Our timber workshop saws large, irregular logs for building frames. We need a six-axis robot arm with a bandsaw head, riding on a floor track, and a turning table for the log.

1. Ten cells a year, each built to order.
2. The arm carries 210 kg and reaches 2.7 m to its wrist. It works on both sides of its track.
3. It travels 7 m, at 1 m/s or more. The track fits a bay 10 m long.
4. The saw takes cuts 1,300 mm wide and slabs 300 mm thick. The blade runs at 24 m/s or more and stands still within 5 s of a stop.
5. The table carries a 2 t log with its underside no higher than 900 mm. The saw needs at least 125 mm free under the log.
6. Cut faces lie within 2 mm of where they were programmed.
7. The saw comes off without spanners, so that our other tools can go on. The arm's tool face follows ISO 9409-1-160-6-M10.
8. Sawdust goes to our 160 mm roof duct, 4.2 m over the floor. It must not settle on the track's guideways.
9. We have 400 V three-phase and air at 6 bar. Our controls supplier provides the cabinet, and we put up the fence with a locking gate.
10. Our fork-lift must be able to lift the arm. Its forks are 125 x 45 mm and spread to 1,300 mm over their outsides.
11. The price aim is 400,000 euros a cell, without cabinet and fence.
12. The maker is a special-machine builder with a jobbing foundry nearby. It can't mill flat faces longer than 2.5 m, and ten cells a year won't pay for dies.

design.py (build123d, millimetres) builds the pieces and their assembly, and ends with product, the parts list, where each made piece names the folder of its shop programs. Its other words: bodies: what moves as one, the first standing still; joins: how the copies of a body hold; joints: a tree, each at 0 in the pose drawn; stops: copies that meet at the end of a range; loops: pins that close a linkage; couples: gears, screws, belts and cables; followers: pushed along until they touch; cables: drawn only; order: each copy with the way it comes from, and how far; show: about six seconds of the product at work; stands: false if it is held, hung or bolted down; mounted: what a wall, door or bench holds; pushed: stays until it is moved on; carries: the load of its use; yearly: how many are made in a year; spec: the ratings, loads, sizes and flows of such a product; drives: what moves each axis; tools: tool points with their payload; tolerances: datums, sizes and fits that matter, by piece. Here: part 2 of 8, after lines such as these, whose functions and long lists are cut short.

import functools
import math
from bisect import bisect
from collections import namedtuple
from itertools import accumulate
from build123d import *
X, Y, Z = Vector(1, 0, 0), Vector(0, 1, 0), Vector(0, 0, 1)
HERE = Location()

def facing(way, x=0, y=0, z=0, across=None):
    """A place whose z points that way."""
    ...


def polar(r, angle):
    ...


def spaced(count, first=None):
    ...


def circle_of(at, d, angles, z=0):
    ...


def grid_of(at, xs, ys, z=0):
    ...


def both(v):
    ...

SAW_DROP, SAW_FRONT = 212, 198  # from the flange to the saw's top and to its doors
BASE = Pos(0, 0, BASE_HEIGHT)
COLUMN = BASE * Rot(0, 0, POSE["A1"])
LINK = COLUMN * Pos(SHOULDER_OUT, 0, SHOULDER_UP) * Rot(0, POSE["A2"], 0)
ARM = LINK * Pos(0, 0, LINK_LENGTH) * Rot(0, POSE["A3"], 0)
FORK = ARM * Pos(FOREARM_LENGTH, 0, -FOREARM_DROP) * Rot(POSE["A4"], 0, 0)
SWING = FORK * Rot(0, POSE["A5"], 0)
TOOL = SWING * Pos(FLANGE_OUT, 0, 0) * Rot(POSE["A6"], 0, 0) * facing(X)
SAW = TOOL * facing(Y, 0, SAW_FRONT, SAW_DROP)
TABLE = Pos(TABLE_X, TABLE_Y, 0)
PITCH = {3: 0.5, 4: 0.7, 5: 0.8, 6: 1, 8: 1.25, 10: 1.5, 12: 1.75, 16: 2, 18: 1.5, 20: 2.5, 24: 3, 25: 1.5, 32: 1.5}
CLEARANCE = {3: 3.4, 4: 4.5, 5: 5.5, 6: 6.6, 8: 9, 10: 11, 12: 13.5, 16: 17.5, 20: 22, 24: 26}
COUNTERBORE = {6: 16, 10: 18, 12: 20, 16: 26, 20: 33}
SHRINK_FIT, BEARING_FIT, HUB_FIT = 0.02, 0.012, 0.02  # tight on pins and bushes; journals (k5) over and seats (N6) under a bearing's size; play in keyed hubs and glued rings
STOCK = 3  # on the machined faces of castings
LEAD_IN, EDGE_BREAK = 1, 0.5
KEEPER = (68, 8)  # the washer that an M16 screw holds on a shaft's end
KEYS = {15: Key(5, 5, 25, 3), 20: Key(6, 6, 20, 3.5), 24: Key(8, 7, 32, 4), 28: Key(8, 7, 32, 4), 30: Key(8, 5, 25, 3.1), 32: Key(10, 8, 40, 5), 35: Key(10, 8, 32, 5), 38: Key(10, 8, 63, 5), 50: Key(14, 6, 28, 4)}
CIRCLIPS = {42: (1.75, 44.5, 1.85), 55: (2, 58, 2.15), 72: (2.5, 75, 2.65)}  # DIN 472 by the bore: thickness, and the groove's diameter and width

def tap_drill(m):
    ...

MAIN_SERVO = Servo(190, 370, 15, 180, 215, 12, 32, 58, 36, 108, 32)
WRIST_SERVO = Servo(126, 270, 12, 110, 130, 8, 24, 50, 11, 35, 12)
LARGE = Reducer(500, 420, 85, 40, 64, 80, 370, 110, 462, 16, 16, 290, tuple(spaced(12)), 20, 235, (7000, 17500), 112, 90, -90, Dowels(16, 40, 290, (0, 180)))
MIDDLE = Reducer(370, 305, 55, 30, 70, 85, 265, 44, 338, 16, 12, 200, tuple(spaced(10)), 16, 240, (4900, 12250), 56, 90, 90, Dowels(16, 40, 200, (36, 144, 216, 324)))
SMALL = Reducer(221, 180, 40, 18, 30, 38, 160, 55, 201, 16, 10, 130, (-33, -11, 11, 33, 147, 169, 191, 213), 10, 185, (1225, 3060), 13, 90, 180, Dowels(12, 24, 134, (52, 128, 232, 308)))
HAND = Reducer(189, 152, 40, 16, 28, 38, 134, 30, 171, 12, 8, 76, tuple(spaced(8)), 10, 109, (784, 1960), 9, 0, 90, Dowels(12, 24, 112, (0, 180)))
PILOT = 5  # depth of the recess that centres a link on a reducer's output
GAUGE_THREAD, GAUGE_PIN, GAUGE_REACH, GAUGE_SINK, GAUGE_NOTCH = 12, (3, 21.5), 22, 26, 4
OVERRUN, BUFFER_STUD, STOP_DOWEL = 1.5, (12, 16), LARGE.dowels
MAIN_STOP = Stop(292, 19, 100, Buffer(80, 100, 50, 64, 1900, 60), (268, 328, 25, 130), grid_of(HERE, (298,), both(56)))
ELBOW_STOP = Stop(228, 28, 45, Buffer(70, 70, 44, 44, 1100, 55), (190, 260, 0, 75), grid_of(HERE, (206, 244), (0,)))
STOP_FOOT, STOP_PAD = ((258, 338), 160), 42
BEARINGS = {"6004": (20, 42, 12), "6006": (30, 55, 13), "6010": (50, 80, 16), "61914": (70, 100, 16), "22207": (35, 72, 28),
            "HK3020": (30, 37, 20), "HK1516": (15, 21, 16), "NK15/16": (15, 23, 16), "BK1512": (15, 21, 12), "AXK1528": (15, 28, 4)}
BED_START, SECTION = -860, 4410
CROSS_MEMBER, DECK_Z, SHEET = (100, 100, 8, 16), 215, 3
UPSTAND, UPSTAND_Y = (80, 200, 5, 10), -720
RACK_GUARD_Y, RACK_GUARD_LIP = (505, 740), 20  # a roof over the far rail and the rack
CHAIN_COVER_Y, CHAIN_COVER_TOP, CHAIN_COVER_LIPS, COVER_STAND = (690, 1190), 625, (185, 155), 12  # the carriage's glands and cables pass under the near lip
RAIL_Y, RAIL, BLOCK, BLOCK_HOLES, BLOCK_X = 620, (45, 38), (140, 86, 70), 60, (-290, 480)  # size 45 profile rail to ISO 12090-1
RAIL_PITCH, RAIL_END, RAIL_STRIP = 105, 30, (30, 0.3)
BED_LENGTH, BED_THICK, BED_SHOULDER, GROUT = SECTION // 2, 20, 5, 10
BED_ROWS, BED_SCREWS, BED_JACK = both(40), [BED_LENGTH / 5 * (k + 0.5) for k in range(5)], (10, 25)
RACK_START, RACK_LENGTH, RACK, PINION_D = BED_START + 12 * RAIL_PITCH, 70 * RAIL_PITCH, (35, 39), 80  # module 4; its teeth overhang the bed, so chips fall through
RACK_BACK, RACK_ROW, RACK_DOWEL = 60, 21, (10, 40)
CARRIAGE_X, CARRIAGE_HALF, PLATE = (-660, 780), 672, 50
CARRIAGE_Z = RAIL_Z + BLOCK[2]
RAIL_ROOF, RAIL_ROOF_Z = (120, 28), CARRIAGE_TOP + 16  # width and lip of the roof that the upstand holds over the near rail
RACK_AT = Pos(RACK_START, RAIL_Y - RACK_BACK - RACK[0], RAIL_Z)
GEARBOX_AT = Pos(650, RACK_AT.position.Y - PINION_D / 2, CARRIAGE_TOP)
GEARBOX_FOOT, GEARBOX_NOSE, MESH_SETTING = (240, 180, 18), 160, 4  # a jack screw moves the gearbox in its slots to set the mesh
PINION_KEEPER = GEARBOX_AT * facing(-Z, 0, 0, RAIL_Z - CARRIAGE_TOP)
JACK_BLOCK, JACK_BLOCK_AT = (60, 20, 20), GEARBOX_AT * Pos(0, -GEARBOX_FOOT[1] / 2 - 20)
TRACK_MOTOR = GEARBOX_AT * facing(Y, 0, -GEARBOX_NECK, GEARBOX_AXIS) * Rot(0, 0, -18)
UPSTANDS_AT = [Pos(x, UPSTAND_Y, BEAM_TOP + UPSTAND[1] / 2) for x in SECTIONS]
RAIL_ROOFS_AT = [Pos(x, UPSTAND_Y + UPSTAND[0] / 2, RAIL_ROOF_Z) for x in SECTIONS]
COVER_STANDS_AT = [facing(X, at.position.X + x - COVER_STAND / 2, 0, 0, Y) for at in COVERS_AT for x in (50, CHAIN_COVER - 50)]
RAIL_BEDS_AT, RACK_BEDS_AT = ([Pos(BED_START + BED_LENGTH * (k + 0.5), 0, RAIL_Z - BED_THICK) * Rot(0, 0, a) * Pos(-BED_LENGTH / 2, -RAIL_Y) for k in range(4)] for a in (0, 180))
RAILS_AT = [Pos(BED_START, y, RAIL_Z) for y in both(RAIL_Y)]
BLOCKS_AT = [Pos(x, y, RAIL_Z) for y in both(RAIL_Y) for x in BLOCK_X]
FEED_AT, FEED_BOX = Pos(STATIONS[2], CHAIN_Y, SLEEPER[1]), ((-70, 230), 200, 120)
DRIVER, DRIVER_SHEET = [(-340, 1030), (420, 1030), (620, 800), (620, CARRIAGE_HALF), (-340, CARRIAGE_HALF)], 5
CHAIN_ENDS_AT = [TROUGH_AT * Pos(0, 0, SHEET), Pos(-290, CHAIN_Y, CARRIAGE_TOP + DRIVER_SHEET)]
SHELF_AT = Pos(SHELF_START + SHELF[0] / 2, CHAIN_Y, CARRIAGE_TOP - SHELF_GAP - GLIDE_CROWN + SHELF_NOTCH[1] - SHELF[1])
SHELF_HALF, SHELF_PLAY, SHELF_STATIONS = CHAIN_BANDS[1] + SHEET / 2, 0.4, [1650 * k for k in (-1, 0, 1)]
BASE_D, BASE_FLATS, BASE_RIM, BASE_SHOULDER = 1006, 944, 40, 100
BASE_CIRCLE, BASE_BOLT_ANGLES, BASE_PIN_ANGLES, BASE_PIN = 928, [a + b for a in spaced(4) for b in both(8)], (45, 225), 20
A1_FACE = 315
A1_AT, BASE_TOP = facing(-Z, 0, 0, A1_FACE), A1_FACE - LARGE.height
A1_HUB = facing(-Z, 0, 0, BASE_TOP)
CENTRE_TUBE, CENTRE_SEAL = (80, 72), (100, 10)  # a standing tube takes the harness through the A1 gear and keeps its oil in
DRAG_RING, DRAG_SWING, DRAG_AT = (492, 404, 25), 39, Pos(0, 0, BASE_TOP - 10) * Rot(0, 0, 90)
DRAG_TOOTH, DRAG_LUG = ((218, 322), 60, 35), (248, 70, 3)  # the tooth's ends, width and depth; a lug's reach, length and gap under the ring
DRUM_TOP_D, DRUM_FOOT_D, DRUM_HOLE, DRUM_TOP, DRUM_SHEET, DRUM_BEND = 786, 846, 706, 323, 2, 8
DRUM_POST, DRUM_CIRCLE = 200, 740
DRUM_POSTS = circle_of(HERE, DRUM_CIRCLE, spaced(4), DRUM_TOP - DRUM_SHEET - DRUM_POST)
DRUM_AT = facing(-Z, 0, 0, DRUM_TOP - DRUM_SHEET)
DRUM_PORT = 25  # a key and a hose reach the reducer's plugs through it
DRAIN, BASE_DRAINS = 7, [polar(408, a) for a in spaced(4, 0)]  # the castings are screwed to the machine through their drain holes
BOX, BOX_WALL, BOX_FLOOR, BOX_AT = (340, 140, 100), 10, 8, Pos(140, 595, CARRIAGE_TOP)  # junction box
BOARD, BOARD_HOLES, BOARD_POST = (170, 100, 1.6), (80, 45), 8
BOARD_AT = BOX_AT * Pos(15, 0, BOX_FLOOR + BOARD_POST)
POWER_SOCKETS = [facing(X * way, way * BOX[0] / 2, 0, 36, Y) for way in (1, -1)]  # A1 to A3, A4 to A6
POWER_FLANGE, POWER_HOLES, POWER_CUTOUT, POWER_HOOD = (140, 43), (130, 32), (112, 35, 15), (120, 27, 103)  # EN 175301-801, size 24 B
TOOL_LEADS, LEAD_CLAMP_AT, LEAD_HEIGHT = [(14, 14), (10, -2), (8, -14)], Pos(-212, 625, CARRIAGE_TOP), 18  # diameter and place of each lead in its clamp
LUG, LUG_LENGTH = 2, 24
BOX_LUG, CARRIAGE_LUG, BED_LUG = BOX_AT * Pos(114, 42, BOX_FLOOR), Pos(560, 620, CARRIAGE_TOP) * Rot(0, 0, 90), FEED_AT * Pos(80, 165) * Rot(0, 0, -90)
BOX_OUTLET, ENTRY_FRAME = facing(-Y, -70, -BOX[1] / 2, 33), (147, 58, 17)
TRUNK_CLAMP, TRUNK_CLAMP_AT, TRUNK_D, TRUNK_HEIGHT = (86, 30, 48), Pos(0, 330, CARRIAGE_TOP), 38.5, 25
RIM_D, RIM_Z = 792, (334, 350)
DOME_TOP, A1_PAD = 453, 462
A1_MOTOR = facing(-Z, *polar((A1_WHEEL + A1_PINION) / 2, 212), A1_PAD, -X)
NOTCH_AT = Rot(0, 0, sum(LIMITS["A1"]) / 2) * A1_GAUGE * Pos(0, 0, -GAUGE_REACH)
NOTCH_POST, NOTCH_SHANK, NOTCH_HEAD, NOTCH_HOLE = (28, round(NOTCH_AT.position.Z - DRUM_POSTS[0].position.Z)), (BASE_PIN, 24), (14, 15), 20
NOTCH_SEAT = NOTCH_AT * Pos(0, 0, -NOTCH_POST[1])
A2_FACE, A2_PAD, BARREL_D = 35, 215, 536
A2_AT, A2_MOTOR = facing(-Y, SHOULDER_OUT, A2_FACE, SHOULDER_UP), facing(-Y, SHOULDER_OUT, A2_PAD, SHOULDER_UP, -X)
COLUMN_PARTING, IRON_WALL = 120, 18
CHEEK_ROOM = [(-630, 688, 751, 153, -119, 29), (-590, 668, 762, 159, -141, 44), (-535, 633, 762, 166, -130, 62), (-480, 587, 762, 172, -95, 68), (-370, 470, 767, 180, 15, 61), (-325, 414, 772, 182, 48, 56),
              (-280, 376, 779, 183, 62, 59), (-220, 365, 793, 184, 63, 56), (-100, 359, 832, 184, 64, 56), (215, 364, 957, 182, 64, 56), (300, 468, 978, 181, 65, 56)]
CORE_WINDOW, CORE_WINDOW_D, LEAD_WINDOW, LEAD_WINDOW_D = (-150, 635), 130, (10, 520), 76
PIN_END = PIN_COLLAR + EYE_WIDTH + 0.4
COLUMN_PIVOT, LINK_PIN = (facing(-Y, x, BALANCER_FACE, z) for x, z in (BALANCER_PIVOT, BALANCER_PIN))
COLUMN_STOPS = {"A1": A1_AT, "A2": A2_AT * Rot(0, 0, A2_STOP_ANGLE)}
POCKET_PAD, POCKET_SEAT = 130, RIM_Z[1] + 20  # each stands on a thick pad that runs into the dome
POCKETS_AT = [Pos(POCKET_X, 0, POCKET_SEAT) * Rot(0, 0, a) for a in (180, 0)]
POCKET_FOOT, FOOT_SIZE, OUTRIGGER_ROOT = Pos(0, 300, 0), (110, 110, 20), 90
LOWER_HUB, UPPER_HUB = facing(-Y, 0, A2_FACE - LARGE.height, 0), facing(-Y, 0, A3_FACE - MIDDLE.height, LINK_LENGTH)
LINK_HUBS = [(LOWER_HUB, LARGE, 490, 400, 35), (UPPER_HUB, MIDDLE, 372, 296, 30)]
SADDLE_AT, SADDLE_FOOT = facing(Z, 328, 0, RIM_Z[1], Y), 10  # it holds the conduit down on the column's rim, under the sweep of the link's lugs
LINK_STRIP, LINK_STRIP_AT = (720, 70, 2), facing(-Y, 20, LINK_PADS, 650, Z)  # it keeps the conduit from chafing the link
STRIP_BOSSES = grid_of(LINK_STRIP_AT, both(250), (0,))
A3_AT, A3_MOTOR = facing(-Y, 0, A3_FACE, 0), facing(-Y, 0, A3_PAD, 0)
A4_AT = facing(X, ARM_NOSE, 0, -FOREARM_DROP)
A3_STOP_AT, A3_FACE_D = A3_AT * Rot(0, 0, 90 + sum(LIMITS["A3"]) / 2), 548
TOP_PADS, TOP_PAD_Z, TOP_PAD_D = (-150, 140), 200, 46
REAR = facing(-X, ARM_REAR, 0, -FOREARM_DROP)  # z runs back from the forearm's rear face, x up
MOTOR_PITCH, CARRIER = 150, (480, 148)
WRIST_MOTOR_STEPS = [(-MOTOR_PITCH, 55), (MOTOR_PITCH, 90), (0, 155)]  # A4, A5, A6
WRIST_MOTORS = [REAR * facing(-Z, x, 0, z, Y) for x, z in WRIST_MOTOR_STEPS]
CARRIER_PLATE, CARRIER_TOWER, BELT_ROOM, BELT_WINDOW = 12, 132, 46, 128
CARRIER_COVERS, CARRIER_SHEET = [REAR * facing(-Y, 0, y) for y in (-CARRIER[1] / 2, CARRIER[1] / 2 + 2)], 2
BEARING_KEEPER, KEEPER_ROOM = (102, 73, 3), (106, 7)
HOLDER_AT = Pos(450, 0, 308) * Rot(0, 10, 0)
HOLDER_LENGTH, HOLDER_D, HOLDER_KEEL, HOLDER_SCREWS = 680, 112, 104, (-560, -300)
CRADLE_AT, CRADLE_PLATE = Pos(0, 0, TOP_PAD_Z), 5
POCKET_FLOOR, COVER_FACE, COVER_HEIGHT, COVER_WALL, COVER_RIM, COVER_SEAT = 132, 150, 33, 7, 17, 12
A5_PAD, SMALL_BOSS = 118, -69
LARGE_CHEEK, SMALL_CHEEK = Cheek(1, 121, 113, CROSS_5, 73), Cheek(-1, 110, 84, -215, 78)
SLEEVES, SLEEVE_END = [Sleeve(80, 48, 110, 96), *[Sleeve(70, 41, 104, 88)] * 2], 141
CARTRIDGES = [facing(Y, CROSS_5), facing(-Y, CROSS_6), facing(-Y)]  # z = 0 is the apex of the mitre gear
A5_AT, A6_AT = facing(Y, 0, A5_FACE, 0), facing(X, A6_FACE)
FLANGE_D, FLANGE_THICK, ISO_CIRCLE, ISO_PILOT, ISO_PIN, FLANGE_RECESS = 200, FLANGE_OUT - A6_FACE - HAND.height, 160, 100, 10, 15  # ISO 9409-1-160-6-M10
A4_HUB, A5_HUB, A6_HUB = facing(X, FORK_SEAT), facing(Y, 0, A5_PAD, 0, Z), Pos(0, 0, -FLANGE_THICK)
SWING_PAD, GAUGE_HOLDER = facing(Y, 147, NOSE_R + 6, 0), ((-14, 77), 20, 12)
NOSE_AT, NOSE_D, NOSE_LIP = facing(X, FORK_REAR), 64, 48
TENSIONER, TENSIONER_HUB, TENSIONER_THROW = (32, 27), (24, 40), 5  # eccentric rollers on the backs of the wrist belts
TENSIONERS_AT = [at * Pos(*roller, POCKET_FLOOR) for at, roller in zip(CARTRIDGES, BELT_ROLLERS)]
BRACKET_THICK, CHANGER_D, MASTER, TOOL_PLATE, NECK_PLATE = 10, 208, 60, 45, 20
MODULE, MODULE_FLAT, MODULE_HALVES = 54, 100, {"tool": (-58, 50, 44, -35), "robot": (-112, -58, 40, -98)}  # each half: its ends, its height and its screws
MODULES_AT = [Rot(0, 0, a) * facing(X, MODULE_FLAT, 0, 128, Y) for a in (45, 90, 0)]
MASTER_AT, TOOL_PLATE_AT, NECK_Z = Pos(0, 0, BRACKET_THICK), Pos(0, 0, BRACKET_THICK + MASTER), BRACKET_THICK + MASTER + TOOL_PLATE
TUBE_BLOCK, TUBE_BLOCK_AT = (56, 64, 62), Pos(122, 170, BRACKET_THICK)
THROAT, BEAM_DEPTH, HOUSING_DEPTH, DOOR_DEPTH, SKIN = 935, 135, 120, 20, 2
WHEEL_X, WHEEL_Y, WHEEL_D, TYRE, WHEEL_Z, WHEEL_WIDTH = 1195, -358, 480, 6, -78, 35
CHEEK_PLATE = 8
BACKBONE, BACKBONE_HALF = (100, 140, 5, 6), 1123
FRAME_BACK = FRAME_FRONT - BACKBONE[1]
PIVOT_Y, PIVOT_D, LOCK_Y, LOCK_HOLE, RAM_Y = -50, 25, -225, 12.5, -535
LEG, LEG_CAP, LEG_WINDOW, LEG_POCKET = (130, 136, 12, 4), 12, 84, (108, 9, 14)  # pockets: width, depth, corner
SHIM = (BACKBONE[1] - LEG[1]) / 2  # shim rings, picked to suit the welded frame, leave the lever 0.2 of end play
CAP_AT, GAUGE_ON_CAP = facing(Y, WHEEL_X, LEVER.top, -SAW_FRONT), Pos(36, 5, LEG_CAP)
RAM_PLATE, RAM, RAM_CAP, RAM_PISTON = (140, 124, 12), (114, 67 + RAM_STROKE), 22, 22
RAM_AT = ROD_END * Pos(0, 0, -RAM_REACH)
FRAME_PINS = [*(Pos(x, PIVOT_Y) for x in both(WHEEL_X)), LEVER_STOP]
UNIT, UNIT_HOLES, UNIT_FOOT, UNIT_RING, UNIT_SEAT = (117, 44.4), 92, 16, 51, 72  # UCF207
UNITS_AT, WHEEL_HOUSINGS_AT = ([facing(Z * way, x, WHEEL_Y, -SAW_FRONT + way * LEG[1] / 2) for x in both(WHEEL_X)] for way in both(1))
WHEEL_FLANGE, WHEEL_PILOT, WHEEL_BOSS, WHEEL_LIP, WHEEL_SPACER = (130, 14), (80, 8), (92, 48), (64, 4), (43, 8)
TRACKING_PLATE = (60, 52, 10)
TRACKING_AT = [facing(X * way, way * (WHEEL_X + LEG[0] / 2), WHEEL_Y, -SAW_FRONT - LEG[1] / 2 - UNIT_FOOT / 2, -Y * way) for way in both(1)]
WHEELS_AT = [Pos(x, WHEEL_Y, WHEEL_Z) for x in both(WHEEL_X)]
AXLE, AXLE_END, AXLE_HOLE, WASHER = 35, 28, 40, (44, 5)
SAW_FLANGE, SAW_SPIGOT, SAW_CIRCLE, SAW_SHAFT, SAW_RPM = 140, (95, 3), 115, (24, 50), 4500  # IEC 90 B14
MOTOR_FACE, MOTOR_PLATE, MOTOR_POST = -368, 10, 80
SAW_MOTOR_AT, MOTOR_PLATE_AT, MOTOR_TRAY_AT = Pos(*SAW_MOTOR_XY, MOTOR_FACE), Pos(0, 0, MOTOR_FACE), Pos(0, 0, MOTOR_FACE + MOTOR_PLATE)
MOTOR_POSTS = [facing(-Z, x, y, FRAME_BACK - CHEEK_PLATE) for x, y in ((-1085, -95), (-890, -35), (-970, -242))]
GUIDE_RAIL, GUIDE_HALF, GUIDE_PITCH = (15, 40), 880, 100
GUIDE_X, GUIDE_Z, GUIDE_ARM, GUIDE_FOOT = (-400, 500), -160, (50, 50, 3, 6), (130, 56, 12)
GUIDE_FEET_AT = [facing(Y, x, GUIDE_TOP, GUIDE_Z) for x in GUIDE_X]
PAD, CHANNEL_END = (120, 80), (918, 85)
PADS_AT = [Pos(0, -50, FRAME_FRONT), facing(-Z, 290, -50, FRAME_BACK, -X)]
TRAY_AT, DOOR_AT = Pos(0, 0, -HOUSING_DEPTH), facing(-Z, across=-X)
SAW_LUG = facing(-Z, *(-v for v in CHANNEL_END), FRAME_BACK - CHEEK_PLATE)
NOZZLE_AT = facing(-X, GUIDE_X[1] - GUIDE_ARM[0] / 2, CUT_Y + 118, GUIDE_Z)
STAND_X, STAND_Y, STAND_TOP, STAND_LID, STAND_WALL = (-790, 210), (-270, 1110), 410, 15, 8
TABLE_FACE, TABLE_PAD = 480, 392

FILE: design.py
TABLE_AT, TABLE_MOTOR = Pos(0, 0, TABLE_FACE), Pos(0, 0, TABLE_PAD) * Rot(0, 0, 90)
TABLE_DRAINS = circle_of(HERE, 284, spaced(4))
TABLE_BODY, SHROUD, SHROUD_FLANGE = 380, (436, 28, 78), 14
TABLE_HUB, DISC, POST, POST_FLANGE, POST_CIRCLE = (436, 40), (600, 30), (88.9, 8, 114), (160, 12), 130
BOLSTER = (230, 18)  # the blade clears it however A5 swings from the undercut; each program keeps the log's centre within 75 of the axis
HUB_BORE, HUB_DRAINS = 120, circle_of(HERE, 400, spaced(4))
SPUR = 20  # it centres the work
HUB_Z = TABLE_FACE + MIDDLE.height - PILOT
DISC_Z = HUB_Z + TABLE_HUB[1]
POST_Z = DISC_Z + DISC[1]
TIMBER_Z = POST_Z + POST_FLANGE[1] + POST[2] + BOLSTER[1]
DISC_HOLES = [*circle_of(HERE, 500, spaced(12, 0), DISC[1]), *circle_of(HERE, 560, spaced(12), DISC[1])]
TABLE_DOG = facing(-Z, *polar(280, -45), DISC_Z)
TABLE_SWITCH = facing(-Z, *polar(280, 135), STAND_TOP - STAND_LID)
TRUNNIONS_AT = [facing(X * way, x, y, 345) for way, x in zip(both(1), STAND_X) for y in (1030, 180)]
SIDES_AT = [facing(X, x, 0, 0, Y) for x in (STAND_X[0], STAND_X[1] - STAND_WALL)]
HATCH, HATCH_LAP, HATCH_AT = (380, 220), 25, facing(X, STAND_X[1], 0, 170, Y)  # a hand reaches the drive's screws and plugs here
STAND_FOOT = (70, 100, 15)  # for floor anchors
STAND_FEET_AT = [Pos(x, y) * Rot(0, 0, a) for x, a in zip(STAND_X, (180, 0)) for y in (STAND_Y[0] + 150, STAND_Y[1] - 150)]
COACH_SCREW, COACH_SCREWS = (10, 60), circle_of(facing(-Z), POST_CIRCLE, spaced(3, 30), BOLSTER[1])  # up through the bolster into the work

# ---------------------------------------------------------------- screws
Screws = namedtuple("Screws", "body frame kind m length grip places")  # places: under the heads, z out of the work
STANDARDS = {"Cap screw": "ISO4762", "Button screw": "ISO7380", "Hexagon bolt": "ISO4017"}


def cap(body, frame, m, length, grip, places):
    return Screws(body, frame, "Cap screw", m, length, grip, places)


def button(body, frame, m, length, grip, places):
    return Screws(body, frame, "Button screw", m, length, grip, places)


def bolt(body, frame, m, length, grip, places):
    return Screws(body, frame, "Hexagon bolt", m, length, grip, places)


def motor_screws(body, frame, servo, *places):
    return cap(body, frame, servo.screw, 35 if servo is MAIN_SERVO else 25, servo.plate, [p for at in places for p in circle_of(at * facing(-Z), servo.circle, spaced(4), servo.plate)])


def case_screws(body, frame, unit, at, length):
    return cap(body, frame, unit.case_screw, length, unit.rim, circle_of(at, unit.case_circle, spaced(unit.case_count), unit.rim))


def hub_screws(body, frame, unit, face, length, grip):
    return cap(body, frame, unit.hub_screw, length, grip, circle_of(face, unit.hub_circle, unit.hub_angles, grip))


def cover_at(cheek):
    return facing(Y * cheek.side, 0, cheek.side * COVER_FACE, 0)


def cover_screws(cheek):
    front, rear = cheek.radius - 7, cheek.rear_radius - 7
    flank = 90 + math.degrees(math.asin((rear - front) / cheek.rear))
    spots = [*(Vector(polar(front, a)) for a in (*both(25), *both(75))), *(Vector(polar(rear, a)) + X * cheek.rear for a in both(145)),
             *(Vector(polar(front + (rear - front) * k, a)) + X * cheek.rear * k for a in both(flank) for k in (0.3, 0.8))]
    return cap("fork", FORK, 6, 20, COVER_SEAT, [cover_at(cheek) * Pos(p.X, p.Y, COVER_SEAT) for p in spots])


EARTHS = [("bed", "bed", HERE, BED_LUG), ("carriage", "carriage", HERE, CARRIAGE_LUG), ("box", "carriage", HERE, BOX_LUG), ("saw", "saw", SAW, SAW_LUG)]
# Cap screws are of class 12.9. Screws, studs and set screws go in with medium threadlocker; the gears and their motors, the fork, its nose, sleeves and covers, and the box lid lie on liquid gasket.
SCREWS = {
    "beds": cap("bed", HERE, 10, 30, GROUT + 9, [p for at in (*RAIL_BEDS_AT, *RACK_BEDS_AT) for p in grid_of(at, BED_SCREWS, BED_ROWS, 9)]),
    "rails": cap("bed", HERE, 12, 35, 21, [at * Pos(x + RAIL_PITCH / 2, 0, 21) for at in RAILS_AT for x in range(0, 2 * SECTION, RAIL_PITCH)]),
    "rack": cap("bed", HERE, 10, 45, 28, [RACK_AT * Pos(x + RAIL_PITCH / 2, RACK_ROW, 28) for x in range(0, RACK_LENGTH, RAIL_PITCH)]),
    "guards": button("bed", HERE, 6, 10, SHEET, [at * Pos(SECTION / 3 * (k + 0.5), 0, UPSTAND[1] / 2 + SHEET) for at in UPSTANDS_AT for k in range(3)]),
    "rail roofs": button("bed", HERE, 6, 10, SHEET, [at * facing(Y, SECTION / 4 * (k + 0.5), SHEET, RAIL_ROOF[1] - 10) for at in RAIL_ROOFS_AT for k in range(4)]),
    "rack guards": button("bed", HERE, 6, 20, 2 * SHEET, [at * facing(Y, RACK_GUARD_Y[1] - 15, CHAIN_COVER_TOP + SHEET, COVER_STAND / 2) for at in COVER_STANDS_AT]),
    "chain covers": button("bed", HERE, 6, 16, SHEET, [at * facing(Y, y, CHAIN_COVER_TOP, COVER_STAND / 2) for at in COVER_STANDS_AT for y in (800, 1120)]),
    "feed": cap("bed", HERE, 8, 20, 8, grid_of(FEED_AT, (0,), both(FEED_BOX[1] / 2 + 10), 8)),
    "fixed end": cap("bed", HERE, 8, 20, 4 + SHEET, grid_of(CHAIN_ENDS_AT[0], (-13,), both(60), 4)),
    "moving end": cap("carriage", HERE, 8, 12, 4, grid_of(CHAIN_ENDS_AT[1], (-13,), both(60), 4)),
    "shelf": button("bed", HERE, 6, 16, SHEET, grid_of(SHELF_AT, SHELF_STATIONS, both(70), SHEET)),
    "driver": cap("carriage", HERE, 10, 25, DRIVER_SHEET, [facing(Y, x, CARRIAGE_HALF + DRIVER_SHEET, CARRIAGE_Z + 22) for x in (-150, 200, 550)]),
    "blocks": cap("carriage", HERE, 10, 65, PLATE, [p for at in BLOCKS_AT for p in grid_of(at, both(BLOCK_HOLES / 2), both(BLOCK_HOLES / 2), BLOCK[2] + PLATE)]),
    "adapter": cap("carriage", HERE, 20, 80, PLATE, circle_of(BASE, 640, spaced(8))),
    "gearbox": cap("carriage", HERE, 16, 50, GEARBOX_FOOT[2], grid_of(GEARBOX_AT, both(104), both(65), GEARBOX_FOOT[2])),
    "jack block": cap("carriage", HERE, 8, 35, JACK_BLOCK[2], grid_of(JACK_BLOCK_AT, both(20), (0,), JACK_BLOCK[2])),
    "mesh jack": bolt("carriage", HERE, 8, 40, 10, [JACK_BLOCK_AT * facing(-Y, 0, -JACK_BLOCK[1], JACK_BLOCK[2] / 2)]),
    "pinion": cap("track pinion", HERE, 16, 30, KEEPER[1], [PINION_KEEPER * Pos(0, 0, KEEPER[1])]),
    "track motor": motor_screws("carriage", HERE, MAIN_SERVO, TRACK_MOTOR),
    "box": cap("carriage", HERE, 8, 20, BOX_FLOOR, grid_of(BOX_AT, both(135), (0,), BOX_FLOOR)),
    "lead clamp": cap("carriage", HERE, 6, 40, 32, grid_of(LEAD_CLAMP_AT, both(31), (0,), 32)),
    "board": cap("carriage", HERE, 3, 6, BOARD[2], grid_of(BOARD_AT, both(BOARD_HOLES[0]), both(BOARD_HOLES[1]), BOARD[2])),
    "box lid": button("carriage", HERE, 4, 12, SHEET, grid_of(BOX_AT, both(BOX[0] / 2 - 8), both(BOX[1] / 2 - 8), BOX[2] + SHEET)),
    "power socket": button("carriage", HERE, 4, 12, 4, [p for at in POWER_SOCKETS for p in grid_of(BOX_AT * at, both(POWER_HOLES[0] / 2), both(POWER_HOLES[1] / 2), 4)]),
    "entry frame": button("carriage", HERE, 4, 25, ENTRY_FRAME[2], grid_of(BOX_AT * BOX_OUTLET, both(POWER_HOLES[0] / 2), both(POWER_HOLES[1] / 2), ENTRY_FRAME[2])),
    "trunk clamp": button("carriage", HERE, 6, 60, TRUNK_CLAMP[2], grid_of(TRUNK_CLAMP_AT, both(37.5), (0,), TRUNK_CLAMP[2])),
    **{f"{name} earth": button(body, frame, 6, 8, LUG, [at * Pos(0, 0, LUG)]) for name, body, frame, at in EARTHS},
    "base": bolt("carriage", BASE, 24, 80, BASE_RIM + 4, circle_of(HERE, BASE_CIRCLE, BASE_BOLT_ANGLES, BASE_RIM + 4)),
    "drum": button("carriage", BASE, 8, 16, DRUM_SHEET, [at * Pos(0, 0, DRUM_POST + DRUM_SHEET) for at in DRUM_POSTS]),
    "A1 hub": hub_screws("carriage", BASE, LARGE, A1_HUB, 60, 35),
    "A1 case": case_screws("column", COLUMN, LARGE, A1_AT, 65),
    **{f"{axis} stop": cap("column", COLUMN, 16, 45, MAIN_STOP.wedge[2], grid_of(at, (276, 320), both(63), MAIN_STOP.wedge[2])) for axis, at in COLUMN_STOPS.items()},
    "saddle": button("column", COLUMN, 6, 20, SADDLE_FOOT, grid_of(SADDLE_AT, (0,), both(54), SADDLE_FOOT)),
    "A1 motor": motor_screws("column", COLUMN, MAIN_SERVO, A1_MOTOR),
    "A2 case": case_screws("column", COLUMN, LARGE, A2_AT, 65),
    "A2 motor": motor_screws("column", COLUMN, MAIN_SERVO, A2_MOTOR),
    "pockets": cap("column", COLUMN, 12, 40, FOOT_SIZE[2], [p for at in POCKETS_AT for p in grid_of(at * POCKET_FOOT, both(38), both(36), FOOT_SIZE[2])]),
    "A2 hub": hub_screws("link", LINK, LARGE, LOWER_HUB, 60, LINK_HUBS[0][4]),
    "A3 hub": hub_screws("link", LINK, MIDDLE, UPPER_HUB, 50, LINK_HUBS[1][4]),
    "link strip": button("link", LINK, 8, 16, LINK_STRIP[2], [at * Pos(0, 0, LINK_STRIP[2]) for at in STRIP_BOSSES]),
    "column pin": cap("column", COLUMN, 16, 30, KEEPER[1], [COLUMN_PIVOT * Pos(0, 0, PIN_END + KEEPER[1])]),
    "link pin": cap("link", LINK, 16, 30, KEEPER[1], [LINK_PIN * Pos(0, 0, PIN_END + KEEPER[1])]),
    "A3 case": case_screws("forearm", ARM, MIDDLE, A3_AT, 50),
    "A3 stop": cap("forearm", ARM, 12, 100, ELBOW_STOP.wedge[3], [A3_STOP_AT * Pos(x, y, ELBOW_STOP.wedge[3]) for x, half in ((206, 34), (245, 26)) for y in both(half)]),
    "A3 motor": motor_screws("forearm", ARM, MAIN_SERVO, A3_MOTOR),
    "A4 case": case_screws("forearm", ARM, SMALL, A4_AT, 35),
    "carrier low": cap("forearm", ARM, 10, 75, WRIST_MOTOR_STEPS[0][1], [REAR * Pos(-x, side * y, WRIST_MOTOR_STEPS[0][1]) for x, y in ((77, 60), (226, 30)) for side in both(1)]),
    "carrier high": cap("forearm", ARM, 10, 110, WRIST_MOTOR_STEPS[1][1], [REAR * Pos(x, side * y, WRIST_MOTOR_STEPS[1][1]) for x, y in ((77, 60), (226, 30)) for side in both(1)]),
    "A6 motor": motor_screws("forearm", ARM, WRIST_SERVO, WRIST_MOTORS[2]),
    "belt motors": motor_screws("forearm", ARM, WRIST_SERVO, *WRIST_MOTORS[:2])._replace(length=35, grip=WRIST_SERVO.plate + CARRIER_PLATE),
    "belt jack": bolt("forearm", ARM, 6, 30, 17, [REAR * facing(X * way, way * (CARRIER_TOWER / 2 + 17), 0, z + WRIST_SERVO.plate / 2, Y) for way, (_, z) in zip(both(1), WRIST_MOTOR_STEPS)]),
    **{f"carrier cover {name}": button("forearm", ARM, 4, 10, CARRIER_SHEET, [REAR * facing(Y * side, x, side * (CARRIER[1] / 2 + CARRIER_SHEET), z) for x, z in ((-205, 49), (-55, 20), (55, 20), (205, 84))])
       for name, side in (("left", 1), ("right", -1))},
    "bearing keeper": button("forearm", ARM, 4, 12, BEARING_KEEPER[2], circle_of(REAR, 92, spaced(4), BEARING_KEEPER[2])),
    "nose": cap("fork", FORK, 6, 16, PILOT, circle_of(NOSE_AT, 84, spaced(4), PILOT)),
    "cradle": cap("forearm", ARM, 12, 25, CRADLE_PLATE, grid_of(CRADLE_AT, TOP_PADS, (0,), CRADLE_PLATE)),
    **{f"holder {name}": button("forearm", ARM, 8, 20, SHEET, [HOLDER_AT * facing(Y * side, x, side * (HOLDER_KEEL / 2 + SHEET), -80) for x in HOLDER_SCREWS]) for name, side in (("left", 1), ("right", -1))},
    "A4 hub": hub_screws("fork", FORK, SMALL, A4_HUB, 80, 62),
    "A5 hub": hub_screws("fork", FORK, SMALL, A5_HUB, 30, POCKET_FLOOR - A5_PAD),
    **{f"cartridge {k}": cap("fork", FORK, 6, 20, SLEEVE_END - POCKET_FLOOR, circle_of(at, SLEEVES[k - 1].circle, (60, 120, 240, 300), SLEEVE_END)) for k, at in enumerate(CARTRIDGES, 1)},
    **{f"tensioner {k}": cap("fork", FORK, 6, 40, 30, [at * Pos(TENSIONER_THROW, 0, 30)]) for k, at in enumerate(TENSIONERS_AT, 1)},
    "large cover": cover_screws(LARGE_CHEEK),
    "small cover": cover_screws(SMALL_CHEEK),
    "A5 case": case_screws("swing", SWING, SMALL, A5_AT, 35),
    "A6 case": case_screws("swing", SWING, HAND, A6_AT, 30),
    "gauge holder": button("swing", SWING, 6, 20, GAUGE_HOLDER[2], grid_of(SWING_PAD, both(6.5), (0,), GAUGE_HOLDER[2])),
    "A6 hub": hub_screws("saw", TOOL, HAND, A6_HUB, 30, FLANGE_THICK - FLANGE_RECESS),
    "master": cap("saw", TOOL, 10, 65, 50, circle_of(HERE, ISO_CIRCLE, spaced(6), 50)),
    "tool plate": cap("saw", TOOL, 10, 50, 31, circle_of(facing(-Z, 0, 0, NECK_Z), 172, spaced(8), 31)),
    **{f"{half} module {k}": cap("saw", TOOL, 6, 20, 10, grid_of(at, both(12), (y,), 10)) for half, (*_, y) in MODULE_HALVES.items() for k, at in enumerate(MODULES_AT, 1)},
    "tube block": cap("saw", TOOL, 8, 25, BRACKET_THICK, grid_of(TUBE_BLOCK_AT * facing(-Z), (0,), both(23), BRACKET_THICK)),
    **{f"leg {name}": cap("saw", SAW, 12, 20, CHEEK_PLATE + SHIM, [facing(Z * way, -WHEEL_X, LOCK_Y, -SAW_FRONT + way * (BACKBONE[1] / 2 + CHEEK_PLATE))]) for name, way in (("front", 1), ("back", -1))},
    **{f"{side} {name}": screws for k, (side, body) in enumerate((("drive", "saw"), ("idler", "lever"))) for name, screws in (
        ("unit", cap(body, SAW, 12, 30, UNIT_FOOT, grid_of(UNITS_AT[k], both(UNIT_HOLES / 2), both(UNIT_HOLES / 2), UNIT_FOOT))),
        ("bearing", cap(body, SAW, 10, 25, WHEEL_FLANGE[1], circle_of(WHEEL_HOUSINGS_AT[k], 110, spaced(4), WHEEL_FLANGE[1]))),
        ("tracking", cap(body, SAW, 8, 20, TRACKING_PLATE[2], grid_of(TRACKING_AT[k], both(18), (-30,), TRACKING_PLATE[2]))),
        ("jack", bolt(body, SAW, 8, 35, 18.5, [TRACKING_AT[k] * Pos(0, 0, 35 - (LEG[0] - UNIT[0]) / 2)])))},
    "pivots": cap("saw", SAW, 10, 25, WASHER[1], [at * facing(-Z, 0, 0, FRAME_BACK - CHEEK_PLATE - WASHER[1]) for at in FRAME_PINS]),
    "ram": cap("saw", SAW, 10, 25, RAM_PLATE[2], grid_of(RAM_AT * facing(-Z), both(44.5), both(44.5), RAM_PLATE[2])),
    "lever cap": cap("lever", SAW, 6, 25, LEG_CAP, grid_of(CAP_AT, both((LEG[0] - LEG[2]) / 2), both(50), LEG_CAP)),
    "housings": button("saw", SAW, 6, 10, SKIN, [TRAY_AT * Pos(side * x, y, SKIN) for side in both(1) for x, y in ((945, -125), (1232, -116), (1030, -290), (1087, -448))]),
    "channel": button("saw", SAW, 6, 10, SKIN, [TRAY_AT * Pos(side * x, -y, SKIN) for side in both(1) for x, y in ((40, 78), (CHANNEL_END[0], 42), CHANNEL_END)]),
    "drive wheel": cap("drive wheel", SAW, 10, 25, WASHER[1], [WHEELS_AT[0] * Pos(0, 0, WHEEL_WIDTH + WASHER[1])]),
    "idler wheel": cap("idler wheel", SAW, 10, 25, WASHER[1], [WHEELS_AT[1] * Pos(0, 0, WHEEL_WIDTH + WASHER[1])]),
    "saw motor": button("saw", SAW, 8, 25, MOTOR_PLATE + SKIN, circle_of(SAW_MOTOR_AT, SAW_CIRCLE, spaced(4, 0), MOTOR_PLATE + SKIN)),
    "motor tray": bolt("saw", SAW, 12, 40, MOTOR_PLATE + SKIN + 2.5, [at * Pos(0, 0, MOTOR_POST + MOTOR_PLATE + SKIN + 2.5) for at in MOTOR_POSTS]),
    "nozzle": button("saw", SAW, 6, 60, GUIDE_ARM[0], [facing(X, GUIDE_X[1] + GUIDE_ARM[0] / 2, NOZZLE_AT.position.Y + y, GUIDE_Z) for y in both(40)]),
    "guides": cap("saw", SAW, 10, 20, GUIDE_FOOT[2], [p for at in GUIDE_FEET_AT for p in grid_of(at * facing(-Z), both(GUIDE_PITCH / 2), (0,))]),
    "branch": button("saw", SAW, 6, 10, SHEET, grid_of(PADS_AT[1], both(40), (-28,), CHEEK_PLATE + SHEET)),
    "table housing": cap("bed", TABLE, 12, 35, STAND_LID, circle_of(facing(-Z, 0, 0, STAND_TOP), 338, spaced(8, 0), STAND_LID)),

    "hatch": button("bed", TABLE, 6, 10, SHEET, grid_of(HATCH_AT, (0, *both((HATCH[0] + HATCH_LAP) / 2)), both((HATCH[1] + HATCH_LAP) / 2), SHEET)),
    "table case": case_screws("bed", TABLE, MIDDLE, TABLE_AT, 50),
    "table motor": motor_screws("bed", TABLE, MAIN_SERVO, TABLE_MOTOR),
    "shroud": cap("bed", TABLE, 10, 30, SHROUD_FLANGE, circle_of(TABLE_AT * facing(-Z), 412, spaced(16), SHROUD_FLANGE)),
    "disc": hub_screws("table", TABLE, MIDDLE, TABLE_AT * Pos(0, 0, MIDDLE.height), 65, 47),
    "post": cap("table", TABLE, 10, 30, POST_FLANGE[1], circle_of(HERE, POST_CIRCLE, spaced(6), POST_Z + POST_FLANGE[1])),
}


# ---------------------------------------------------------------- features
CUT = Mode.SUBTRACT


def outline(points):
    """A flat face through corners (x, y) or (x, y, radius)."""
    face = Face(Wire.make_polygon([p[:2] for p in points]))
    for x, y, r in (p for p in points if len(p) > 2):
        face = face.fillet_2d(r, [face.vertices().sort_by_distance((x, y, 0))[0]])
    return face if face.normal_at().Z > 0 else -face


def oblong(x0, x1, y0, y1, r=0):
    return outline([(x, y, r)[:3 if r else 2] for x, y in ((x0, y0), (x1, y0), (x1, y1), (x0, y1))])


def round_face(d):
    return Face(Wire.make_circle(d / 2))


def hull(r0, x, r1):
    """The face round a circle at the origin and one at x."""
    way, lean = math.copysign(1, x), (r0 - r1) / x
    rise = math.sqrt(1 - lean ** 2)
    a, b, c, d = (r0 * lean, r0 * rise), (x + r1 * lean, r1 * rise), (x + r1 * lean, -r1 * rise), (r0 * lean, -r0 * rise)
    face = Face(Wire([Edge.make_line(a, b), Edge.make_three_point_arc(b, (x + way * r1, 0), c), Edge.make_line(c, d), Edge.make_three_point_arc(d, (-way * r0, 0), a)]))
    return face if face.normal_at().Z > 0 else -face


def spans(wheels, out=0):
    """The straights of a band that runs anticlockwise round wheels (x, y, r), so far out from them; r is negative on a roller that bears on its back."""
    runs = []
    for (x0, y0, r0), (x1, y1, r1) in zip(wheels, [*wheels[1:], wheels[0]]):
        normal = Vector(polar(1, math.degrees(math.atan2(y1 - y0, x1 - x0) - math.acos((r0 - r1) / math.hypot(x1 - x0, y1 - y0)))))
        runs.append((Vector(x0, y0) + normal * (r0 + out), Vector(x1, y1) + normal * (r1 + out)))
    return runs


def wrapped(wheels, out=0):
    """The face inside that band."""
    runs, edges = spans(wheels, out), []
    for (a, b), (c, _) in zip(runs, [*runs[1:], runs[0]]):
        edges += [Edge.make_line(a, b), Edge.make_tangent_arc(b, b - a, c)]
    face = Face(Wire(edges))
    return face if face.normal_at().Z > 0 else -face


def each(solid, at, mode):
    add([solid.moved(place) for place in (at if isinstance(at, list) else [at])], mode=mode)


def pad(face, z0, z1, at=HERE, mode=Mode.ADD):
    """Extrudes a flat face from z0 to z1, at one place or several."""
    each(Solid.extrude(face.moved(Pos(0, 0, z0)), (0, 0, z1 - z0)), at, mode)


def disc(d, z0, z1, at=HERE, mode=Mode.ADD):
    each(Solid.make_cylinder(d / 2, abs(z1 - z0), Plane.XY.offset(min(z0, z1))), at, mode)


def turned(profile, at=HERE, mode=Mode.ADD):
    """Revolves a profile of (r, z) or (r, z, radius) about z."""
    each(Solid.revolve(outline(profile).moved(Plane.XZ.location), 360, Axis.Z), at, mode)


def ring(d, bore, z0, z1, at=HERE, mode=Mode.ADD):
    turned([(bore / 2, z0), (d / 2, z0), (d / 2, z1), (bore / 2, z1)], at, mode)


def seat(d, depth, at):
    """A fitting bore with a lead-in, from z = 0 down."""
    turned([(0, 0), (d / 2 + LEAD_IN, 0), (d / 2, -LEAD_IN), (d / 2, -depth), (0, -depth)], at, CUT)


def blind_hole(d, depth, at, point=140):
    """A drilled hole from z = 0 down, which ends in the drill's point."""
    turned([(0, 0), (d / 2, 0), (d / 2, -depth), (0, -depth - d / 2 / math.tan(math.radians(point / 2)))], at, CUT)


def threaded(m, depth, at):
    """Tapped holes from z = 0 down, drilled two pitches deeper."""
    core, floor = tap_drill(m) / 2, -depth - 2 * PITCH[m]
    turned([(0, 0), (m / 2, 0), (m / 2, -depth), (core, -depth), (core, floor), (0, floor)], at, CUT)


def within(piece, name):
    """The places of a set of screws in the coordinates of the piece that stands at piece."""
    return [piece.inverse() * p for p in SCREWS[name].places]


def thread_depth(screws):
    return math.ceil(screws.length - screws.grip + 1.5 * PITCH[screws.m])


def tapped(*names, piece=HERE):
    for name in names:
        threaded(SCREWS[name].m, thread_depth(SCREWS[name]), [p * Pos(0, 0, -SCREWS[name].grip) for p in within(piece, name)])


def drilled(*names, piece=HERE, sunk=0):
    for name in names:
        disc(CLEARANCE[SCREWS[name].m], -SCREWS[name].grip, 0, within(piece, name), CUT)
        if sunk:
            disc(COUNTERBORE[SCREWS[name].m], 0, sunk, within(piece, name), CUT)


def slotted(name, travel, angle=0, piece=HERE):
    """Slots that let a set of screws travel so far, at that angle to the piece's x."""
    screws, r = SCREWS[name], CLEARANCE[SCREWS[name].m] / 2
    pad(hull(r, travel, r), -screws.grip, 0, [facing(p.z_axis.direction, *p.position, polar(1, angle)) * Pos(-travel / 2, 0) for p in within(piece, name)], CUT)


def diamond_flats(d):
    """The four flats of a pin that bears on two lands along y and is relieved along x."""
    return outline([(x * d * side, y * d * side) for side in both(1) for x, y in ((0.4, 0), (0.1, 0.5), (-0.1, 0.5))])


def dowel_places(unit, hub):
    return circle_of(hub, unit.dowels.circle, unit.dowels.angles)


def dowel_holes(unit, hub, depth=None):
    """Reamed holes from a reducer's output face up into its link."""
    disc(unit.dowels.d, 0, depth or unit.dowels.length / 2, dowel_places(unit, hub), CUT)


def oil_ports(unit, at=HERE):
    return [at * Rot(0, 0, a) * facing(X, unit.flange / 2, 0, unit.rim / 2) for a in spaced(2, unit.ports)]


def gauge_over(unit, hub, angle):
    """The seat of a gauge cartridge whose pin runs over the end of a reducer's case."""
    return hub * Pos(*polar(unit.pilot / 2 - 3, angle), unit.neck - unit.height + GAUGE_REACH)


def gauge_notch(length, at):
    """A V-notch in the face z = 0, along x."""
    pad(outline([(-GAUGE_NOTCH / 2, 0), (0, -GAUGE_NOTCH / 2), (GAUGE_NOTCH / 2, 0)]), *both(length / 2), at * Plane.YZ.location, CUT)


def buffer_threads(at):
    threaded(BUFFER_STUD[0], BUFFER_STUD[1] + 3, at)


def buffer_seats(stop):
    """On the wedge's flanks: at half its stroke a buffer stands square to the lug."""
    return [Rot(0, 0, way * stop.flank) * facing(Y * way, stop.radius, way * (stop.buffer.stroke / 2 - stop.buffer.length), stop.height) for way in both(1)]


def stop_reach(stop):
    """The angle from the middle of a stop to a lug's face at the joint's limit."""
    return stop.flank + math.degrees(math.atan2(stop.buffer.stroke / 2, stop.radius - stop.buffer.nose / 2)) + OVERRUN


def wedge_half(stop, x):
    flank = buffer_seats(stop)[1].position
    return flank.Y + (x - flank.X) * math.tan(math.radians(stop.flank))


def wedge_face(stop, rim=0):
    ends = (stop.wedge[0] - 2 * rim, stop.wedge[1] + rim)
    return outline([(x, way * (wedge_half(stop, x) + rim), 12)[:3 if rim else 2] for way in both(1) for x in ends[::way]])


def foot_face(rim=0):
    return oblong(STOP_FOOT[0][0] - rim, STOP_FOOT[0][1] + rim, *both(STOP_FOOT[1] / 2 + rim), 15 + rim)


def stop_dowel_holes(stop, at=HERE, depth=-STOP_DOWEL.length / 2):
    disc(STOP_DOWEL.d, 0, depth, [at * p for p in stop.dowels], CUT)


def tube(section, length):
    """A hollow section (width along y, height along z, wall, corner) along x."""
    w, h, wall, r = section
    pad(oblong(*both(w / 2), *both(h / 2), r), 0, length, Plane.YZ.location)
    pad(oblong(*both(w / 2 - wall), *both(h / 2 - wall), max(r - wall, 0)), 0, length, Plane.YZ.location, CUT)


def bend_radius(t):
    return 1.5 * t


def tray(corners, t, heights):
    """A sheet on z = 0 within corners (anticlockwise), with a flange folded up from each edge that has a height."""
    r, count = bend_radius(t) + t, len(corners)
    points = [Vector(p) for p in corners]
    runs = [(points[(k + 1) % count] - points[k]).normalized() for k in range(count)]
    floor = []
    for k in range(count):
        a, b = (points[k] + Z.cross(runs[i]) * r * bool(heights[i]) for i in (k - 1, k))
        floor.append(a + runs[k - 1] * ((b - a).cross(runs[k]).Z / runs[k - 1].cross(runs[k]).Z))
    pad(outline([(p.X, p.Y) for p in floor]), 0, t)
    for k in (k for k in range(count) if heights[k]):
        gaps = [t / 2 * bool(heights[i % count]) for i in (k - 1, k + 1)]
        flange(t, heights[k], floor[k] + runs[k] * gaps[0], floor[(k + 1) % count] - runs[k] * gaps[1])


def flange(t, height, a, b):
    """A square bend and its flange, to the right of the floor's edge from a to b."""
    r = bend_radius(t)
    arc = lambda radius: Edge.make_three_point_arc(*((x, r + t + y) for x, y in (polar(radius, angle) for angle in (-90, -45, 0))))
    section = Face(Wire([arc(r + t), *Wire.make_polygon([(r + t, r + t), (r + t, height), (r, height), (r, r + t)], close=False).edges(), arc(r), Edge.make_line((0, t), (0, 0))]))
    run = (Vector(a) - Vector(b))
    pad(section, 0, run.length, facing(run.normalized(), *Vector(b), Z.cross(run)))


def key_at(d, z):
    """The floor of a keyseat on the +x side of a shaft."""
    return facing(X, d / 2 - KEYS[d].seat, 0, z)


def key_face(d):
    width, _, length, _ = KEYS[d]
    return hull(width / 2, length - width, width / 2).moved(Pos((width - length) / 2, 0))


def keyseat(*keys):
    for d, z in keys:
        pad(key_face(d), 0, KEYS[d].height, key_at(d, z), CUT)


def keyway(d, z0, z1):
    pad(oblong(0, d / 2 + KEYS[d].height - KEYS[d].seat + 0.3, *both(KEYS[d].width / 2)), z0, z1, mode=CUT)


def keyed_shaft(d, z0, z1):
    disc(d, z0, z1)
    pad(oblong(0, d / 2 + KEYS[d].height - KEYS[d].seat, *both(KEYS[d].width / 2)), z0 + 3, z1 - 3)


def grub_at(d, z):
    """The top of the M6 x 6 set screw that holds a hub on its shaft, opposite the key."""
    return facing(-X, -d / 2 - 6, 0, z)


def keyed_bore(d, z0, z1, grub=None):
    disc(d + HUB_FIT, z0, z1, mode=CUT)
    keyway(d, z0, z1)
    if grub is not None:
        disc(6, -8, 80, grub_at(d, grub), CUT)


def bearing_seat(name, at, depth=None, stack=None):
    """A seat from z = 0 down; one that is deeper than its bearing, or its stack of them, has a groove for the circlip."""
    _, d, width = BEARINGS[name]
    seat(d - BEARING_FIT, depth or width, at)
    if depth:
        disc(CIRCLIPS[d][1], 0, CIRCLIPS[d][2], at * Pos(0, 0, (stack or width) - depth), CUT)


def section(x, y0, y1, z0, z1, n, mid, slope):
    """The outline across X at x: y0 to y1 wide at height mid, z0 to z1 high. n: 2 an ellipse, 6 nearly square. Both halves lean in from mid by slope, the draft."""
    y, half, edges = (y0 + y1) / 2, (y1 - y0) / 2, []
    for high in (z1 - mid, z0 - mid):
        lean = min(slope * abs(high), 0.6 * half)
        turns = [k * math.pi / 400 for k in range(401)]
        rise = [abs(math.sin(t)) ** (2 / n) if 0 < k < 400 else 0 for k, t in enumerate(turns)]
        fine = [Vector(x, y + (half - lean * r) * math.copysign(abs(math.cos(t)) ** (2 / n), math.cos(t)), mid + high * r) for t, r in zip(turns, rise)]
        run = [0, *accumulate((b - a).length for a, b in zip(fine, fine[1:]))]
        spots = [(bisect(run, s := run[-1] * k / 12) - 1, s) for k in range(1, 12)]
        points = [fine[0], *(fine[i] + (fine[i + 1] - fine[i]) * ((s - run[i]) / (run[i + 1] - run[i])) for i, s in spots), fine[-1]]
        ways = [Vector(0, -lean, way * high).normalized() * (run[-1] / 12) for way in (1, -1)]
        edges.append(Edge.make_spline(points, ways, parameters=list(range(13)), scale=False))
    return Wire(edges)


def even(rows, count=22):
    """Rows at even steps, on curves that pass through the given ones and never overshoot them."""
    steps = [math.hypot(b[0] - a[0], max(abs(v - u) for u, v in zip(a[1:5], b[1:5]))) for a, b in zip(rows, rows[1:])]
    rates = [[(v - u) / h for u, v in zip(a, b)] for a, b, h in zip(rows, rows[1:], steps)]
    slopes = [rates[0], *([2 * p * q / (p + q) if p * q > 0 else 0 for p, q in zip(a, b)] for a, b in zip(rates, rates[1:])), rates[-1]]
    out = []
    for i in range(count):
        s, k = i * sum(steps) / (count - 1), 0
        while k < len(steps) - 1 and s > steps[k]:
            s, k = s - steps[k], k + 1
        t, h = s / steps[k], steps[k]
        out.append([(1 + 2 * t) * (1 - t) ** 2 * a + t * (1 - t) ** 2 * h * p + t * t * (3 - 2 * t) * b + t * t * (t - 1) * h * q for a, b, p, q in zip(rows[k], rows[k + 1], slopes[k], slopes[k + 1])])
    return out


def lofted(rows, at=Plane.XY, mode=Mode.ADD, draft=1.5):
    """A smooth body along X through rows (x, y0, y1, z0, z1, n, mid)."""
    add(Solid.make_loft([section(*row, math.tan(math.radians(draft))).moved(at.location) for row in even(rows)]), mode=mode)


# ---------------------------------------------------------------- castings of the arm
# Each has a skin (its outside, with the machining stock) and a room (what the cores leave free).
def drag_lug(way):
    """The top of a lug that ends the drag ring's swing."""
    reach, length, gap = DRAG_LUG
    near, far = DRAG_TOOTH[1] / 2 + 0.7, DRAG_TOOTH[1] / 2 + length
    corners = [(math.sqrt(r ** 2 - y ** 2), way * y, 3) for r, y in ((DRAG_RING[1] / 2, near), (reach, near), (reach, far), (DRAG_RING[1] / 2, far))]
    return outline(corners).moved(DRAG_AT * Rot(0, 0, way * DRAG_SWING) * Pos(0, 0, -gap))


@functools.cache
def base_skin():
    top = BASE_TOP + PILOT + STOCK
    with BuildPart() as skin:
        turned([(0, -STOCK), (BASE_D / 2, -STOCK), (BASE_D / 2 - 2, BASE_RIM + 6, 8), (DRUM_FOOT_D / 2 + 12, BASE_SHOULDER, 10), (392, BASE_SHOULDER, 10), (212, 209, 12), (210, top), (0, top)])
        pad(outline([(BASE_FLATS / 2 + 4, -10), (BASE_D, -10), (BASE_D, 110), (BASE_FLATS / 2 - 10, 110)]), -300, 300, [Rot(0, 0, a) * Plane.XZ.location for a in spaced(4, 0)], CUT)
        turned([(0, -36), (22, -36), (17, STOCK), (0, STOCK)], [*DRUM_POSTS, NOTCH_SEAT])
        for way in both(1):
            extrude(drag_lug(way), 45, -Z, taper=-1.5)
    return skin.part


@functools.cache
def base_room():
    under = BASE_TOP - SCREWS["A1 hub"].grip - STOCK
    with BuildPart() as room:
        turned([(0, -60), (434, -60), (440, -STOCK), (438, 46, 15), (388, 80, 15), (196, under, 15), (CENTRE_TUBE[0] / 2 - STOCK + 1, under), (CENTRE_TUBE[0] / 2 - STOCK - 1, BASE_TOP + 50), (0, BASE_TOP + 50)])
    return room.part


def make_base():
    with BuildPart() as base:
        add(base_skin())
        add(base_room(), mode=CUT)
        disc(BASE_D + 10, -10, 0, mode=CUT)
        disc(DRAG_RING[0] - 6, PILOT, 20, Pos(0, 0, BASE_TOP), CUT)
        ring(DRAG_RING[0] - 6, DRAG_RING[1], 0, DRAG_RING[2], DRAG_AT, CUT)
        seat(CENTRE_TUBE[0], 40, Pos(0, 0, BASE_TOP))
        dowel_holes(LARGE, A1_HUB, SCREWS["A1 hub"].grip)
        seat(LARGE.hub, PILOT, Pos(0, 0, BASE_TOP + PILOT))
        disc(LARGE.hub_circle + 40, -10, 0, Pos(0, 0, BASE_TOP - SCREWS["A1 hub"].grip), CUT)
        disc(52, 0, 60, circle_of(HERE, BASE_CIRCLE, (*BASE_BOLT_ANGLES, *BASE_PIN_ANGLES), BASE_RIM), CUT)
        disc(BASE_PIN, 0, BASE_RIM, circle_of(HERE, BASE_CIRCLE, BASE_PIN_ANGLES), CUT)
        disc(40, 0, 10, [*DRUM_POSTS, NOTCH_SEAT], CUT)
        disc(NOTCH_SHANK[0], -45, 0, NOTCH_SEAT, CUT)
        threaded(8, 15, DRUM_POSTS)
        drilled("base", "A1 hub")
        disc(DRAIN, 0, BASE_TOP, [Pos(*p) for p in BASE_DRAINS], CUT)
    return base.part


def drum_profile(offset):
    """The drum's section, that far outside its mandrel."""
    height = DRUM_TOP - DRUM_SHEET - BASE_SHOULDER - 1
    lean = math.atan2((DRUM_FOOT_D - DRUM_TOP_D) / 2, height)
    return [(DRUM_HOLE / 2, -offset), (DRUM_TOP_D / 2 + offset * math.tan(math.pi / 4 - lean / 2), -offset, DRUM_BEND + offset), (DRUM_FOOT_D / 2 + offset * math.cos(lean), height - offset * math.sin(lean))]


def make_drum():
    # Spun in one piece, it goes on before the column
    with BuildPart() as drum:
        turned([*drum_profile(0), *drum_profile(DRUM_SHEET)[::-1]])
        drilled("drum", piece=DRUM_AT)
        disc(NOTCH_HOLE, -NOTCH_HEAD[1], 0, DRUM_AT.inverse() * NOTCH_AT, CUT)
        disc(DRUM_PORT, 100, 200, DRUM_AT.inverse() * oil_ports(LARGE, A1_AT)[1], CUT)
    return drum.part


WINDOW_AT = facing(Y, CORE_WINDOW[0], A2_PAD, CORE_WINDOW[1])
MOTOR_PAD = 250


def a1_pad():
    return oblong(*both(100), *both(100), 20)


def pocket_pad():
    return oblong(*both(POCKET_PAD / 2 + 8), -FOOT_SIZE[1] / 2 - 4, FOOT_SIZE[1] / 2 + 12, 12)


def column_foot(mode):
    turned([(0, A1_FACE - STOCK), (266, A1_FACE - STOCK), (268, RIM_Z[0] - 4), (272, RIM_Z[0]), (RIM_D / 2 - 2, RIM_Z[0]), (RIM_D / 2, RIM_Z[0] + 2), (RIM_D / 2, RIM_Z[1], 6), (262, RIM_Z[1], 10), (240, 375, 20), (236, DOME_TOP, 35), (0, DOME_TOP)], mode=mode)


def column_barrel(mode):
    back, middle = A2_FACE - A2_PAD, A2_FACE - COLUMN_PARTING
    turned([(0, STOCK), (BARREL_D / 2 - 4, STOCK), (BARREL_D / 2, middle), (BARREL_D / 2 - 4, back + 22, 45), (MOTOR_PAD / 2 + 4, back + 7), (MOTOR_PAD / 2, back - STOCK), (0, back - STOCK)], A2_AT, mode)


def cheek_room_outline(angle):
    """The cheek's cavity, seen from that angle about x."""
    u, v = polar(1, angle)
    spans = [(x, (left + right) / 2 * u + (low + high) / 2 * v, ((left - right) / 2 - r) * abs(u) + ((high - low) / 2 - r) * v + r) for x, low, high, left, right, r in CHEEK_ROOM]
    return outline([(x, middle - way * half) for way in (1, -1) for x, middle, half in spans[::way]])
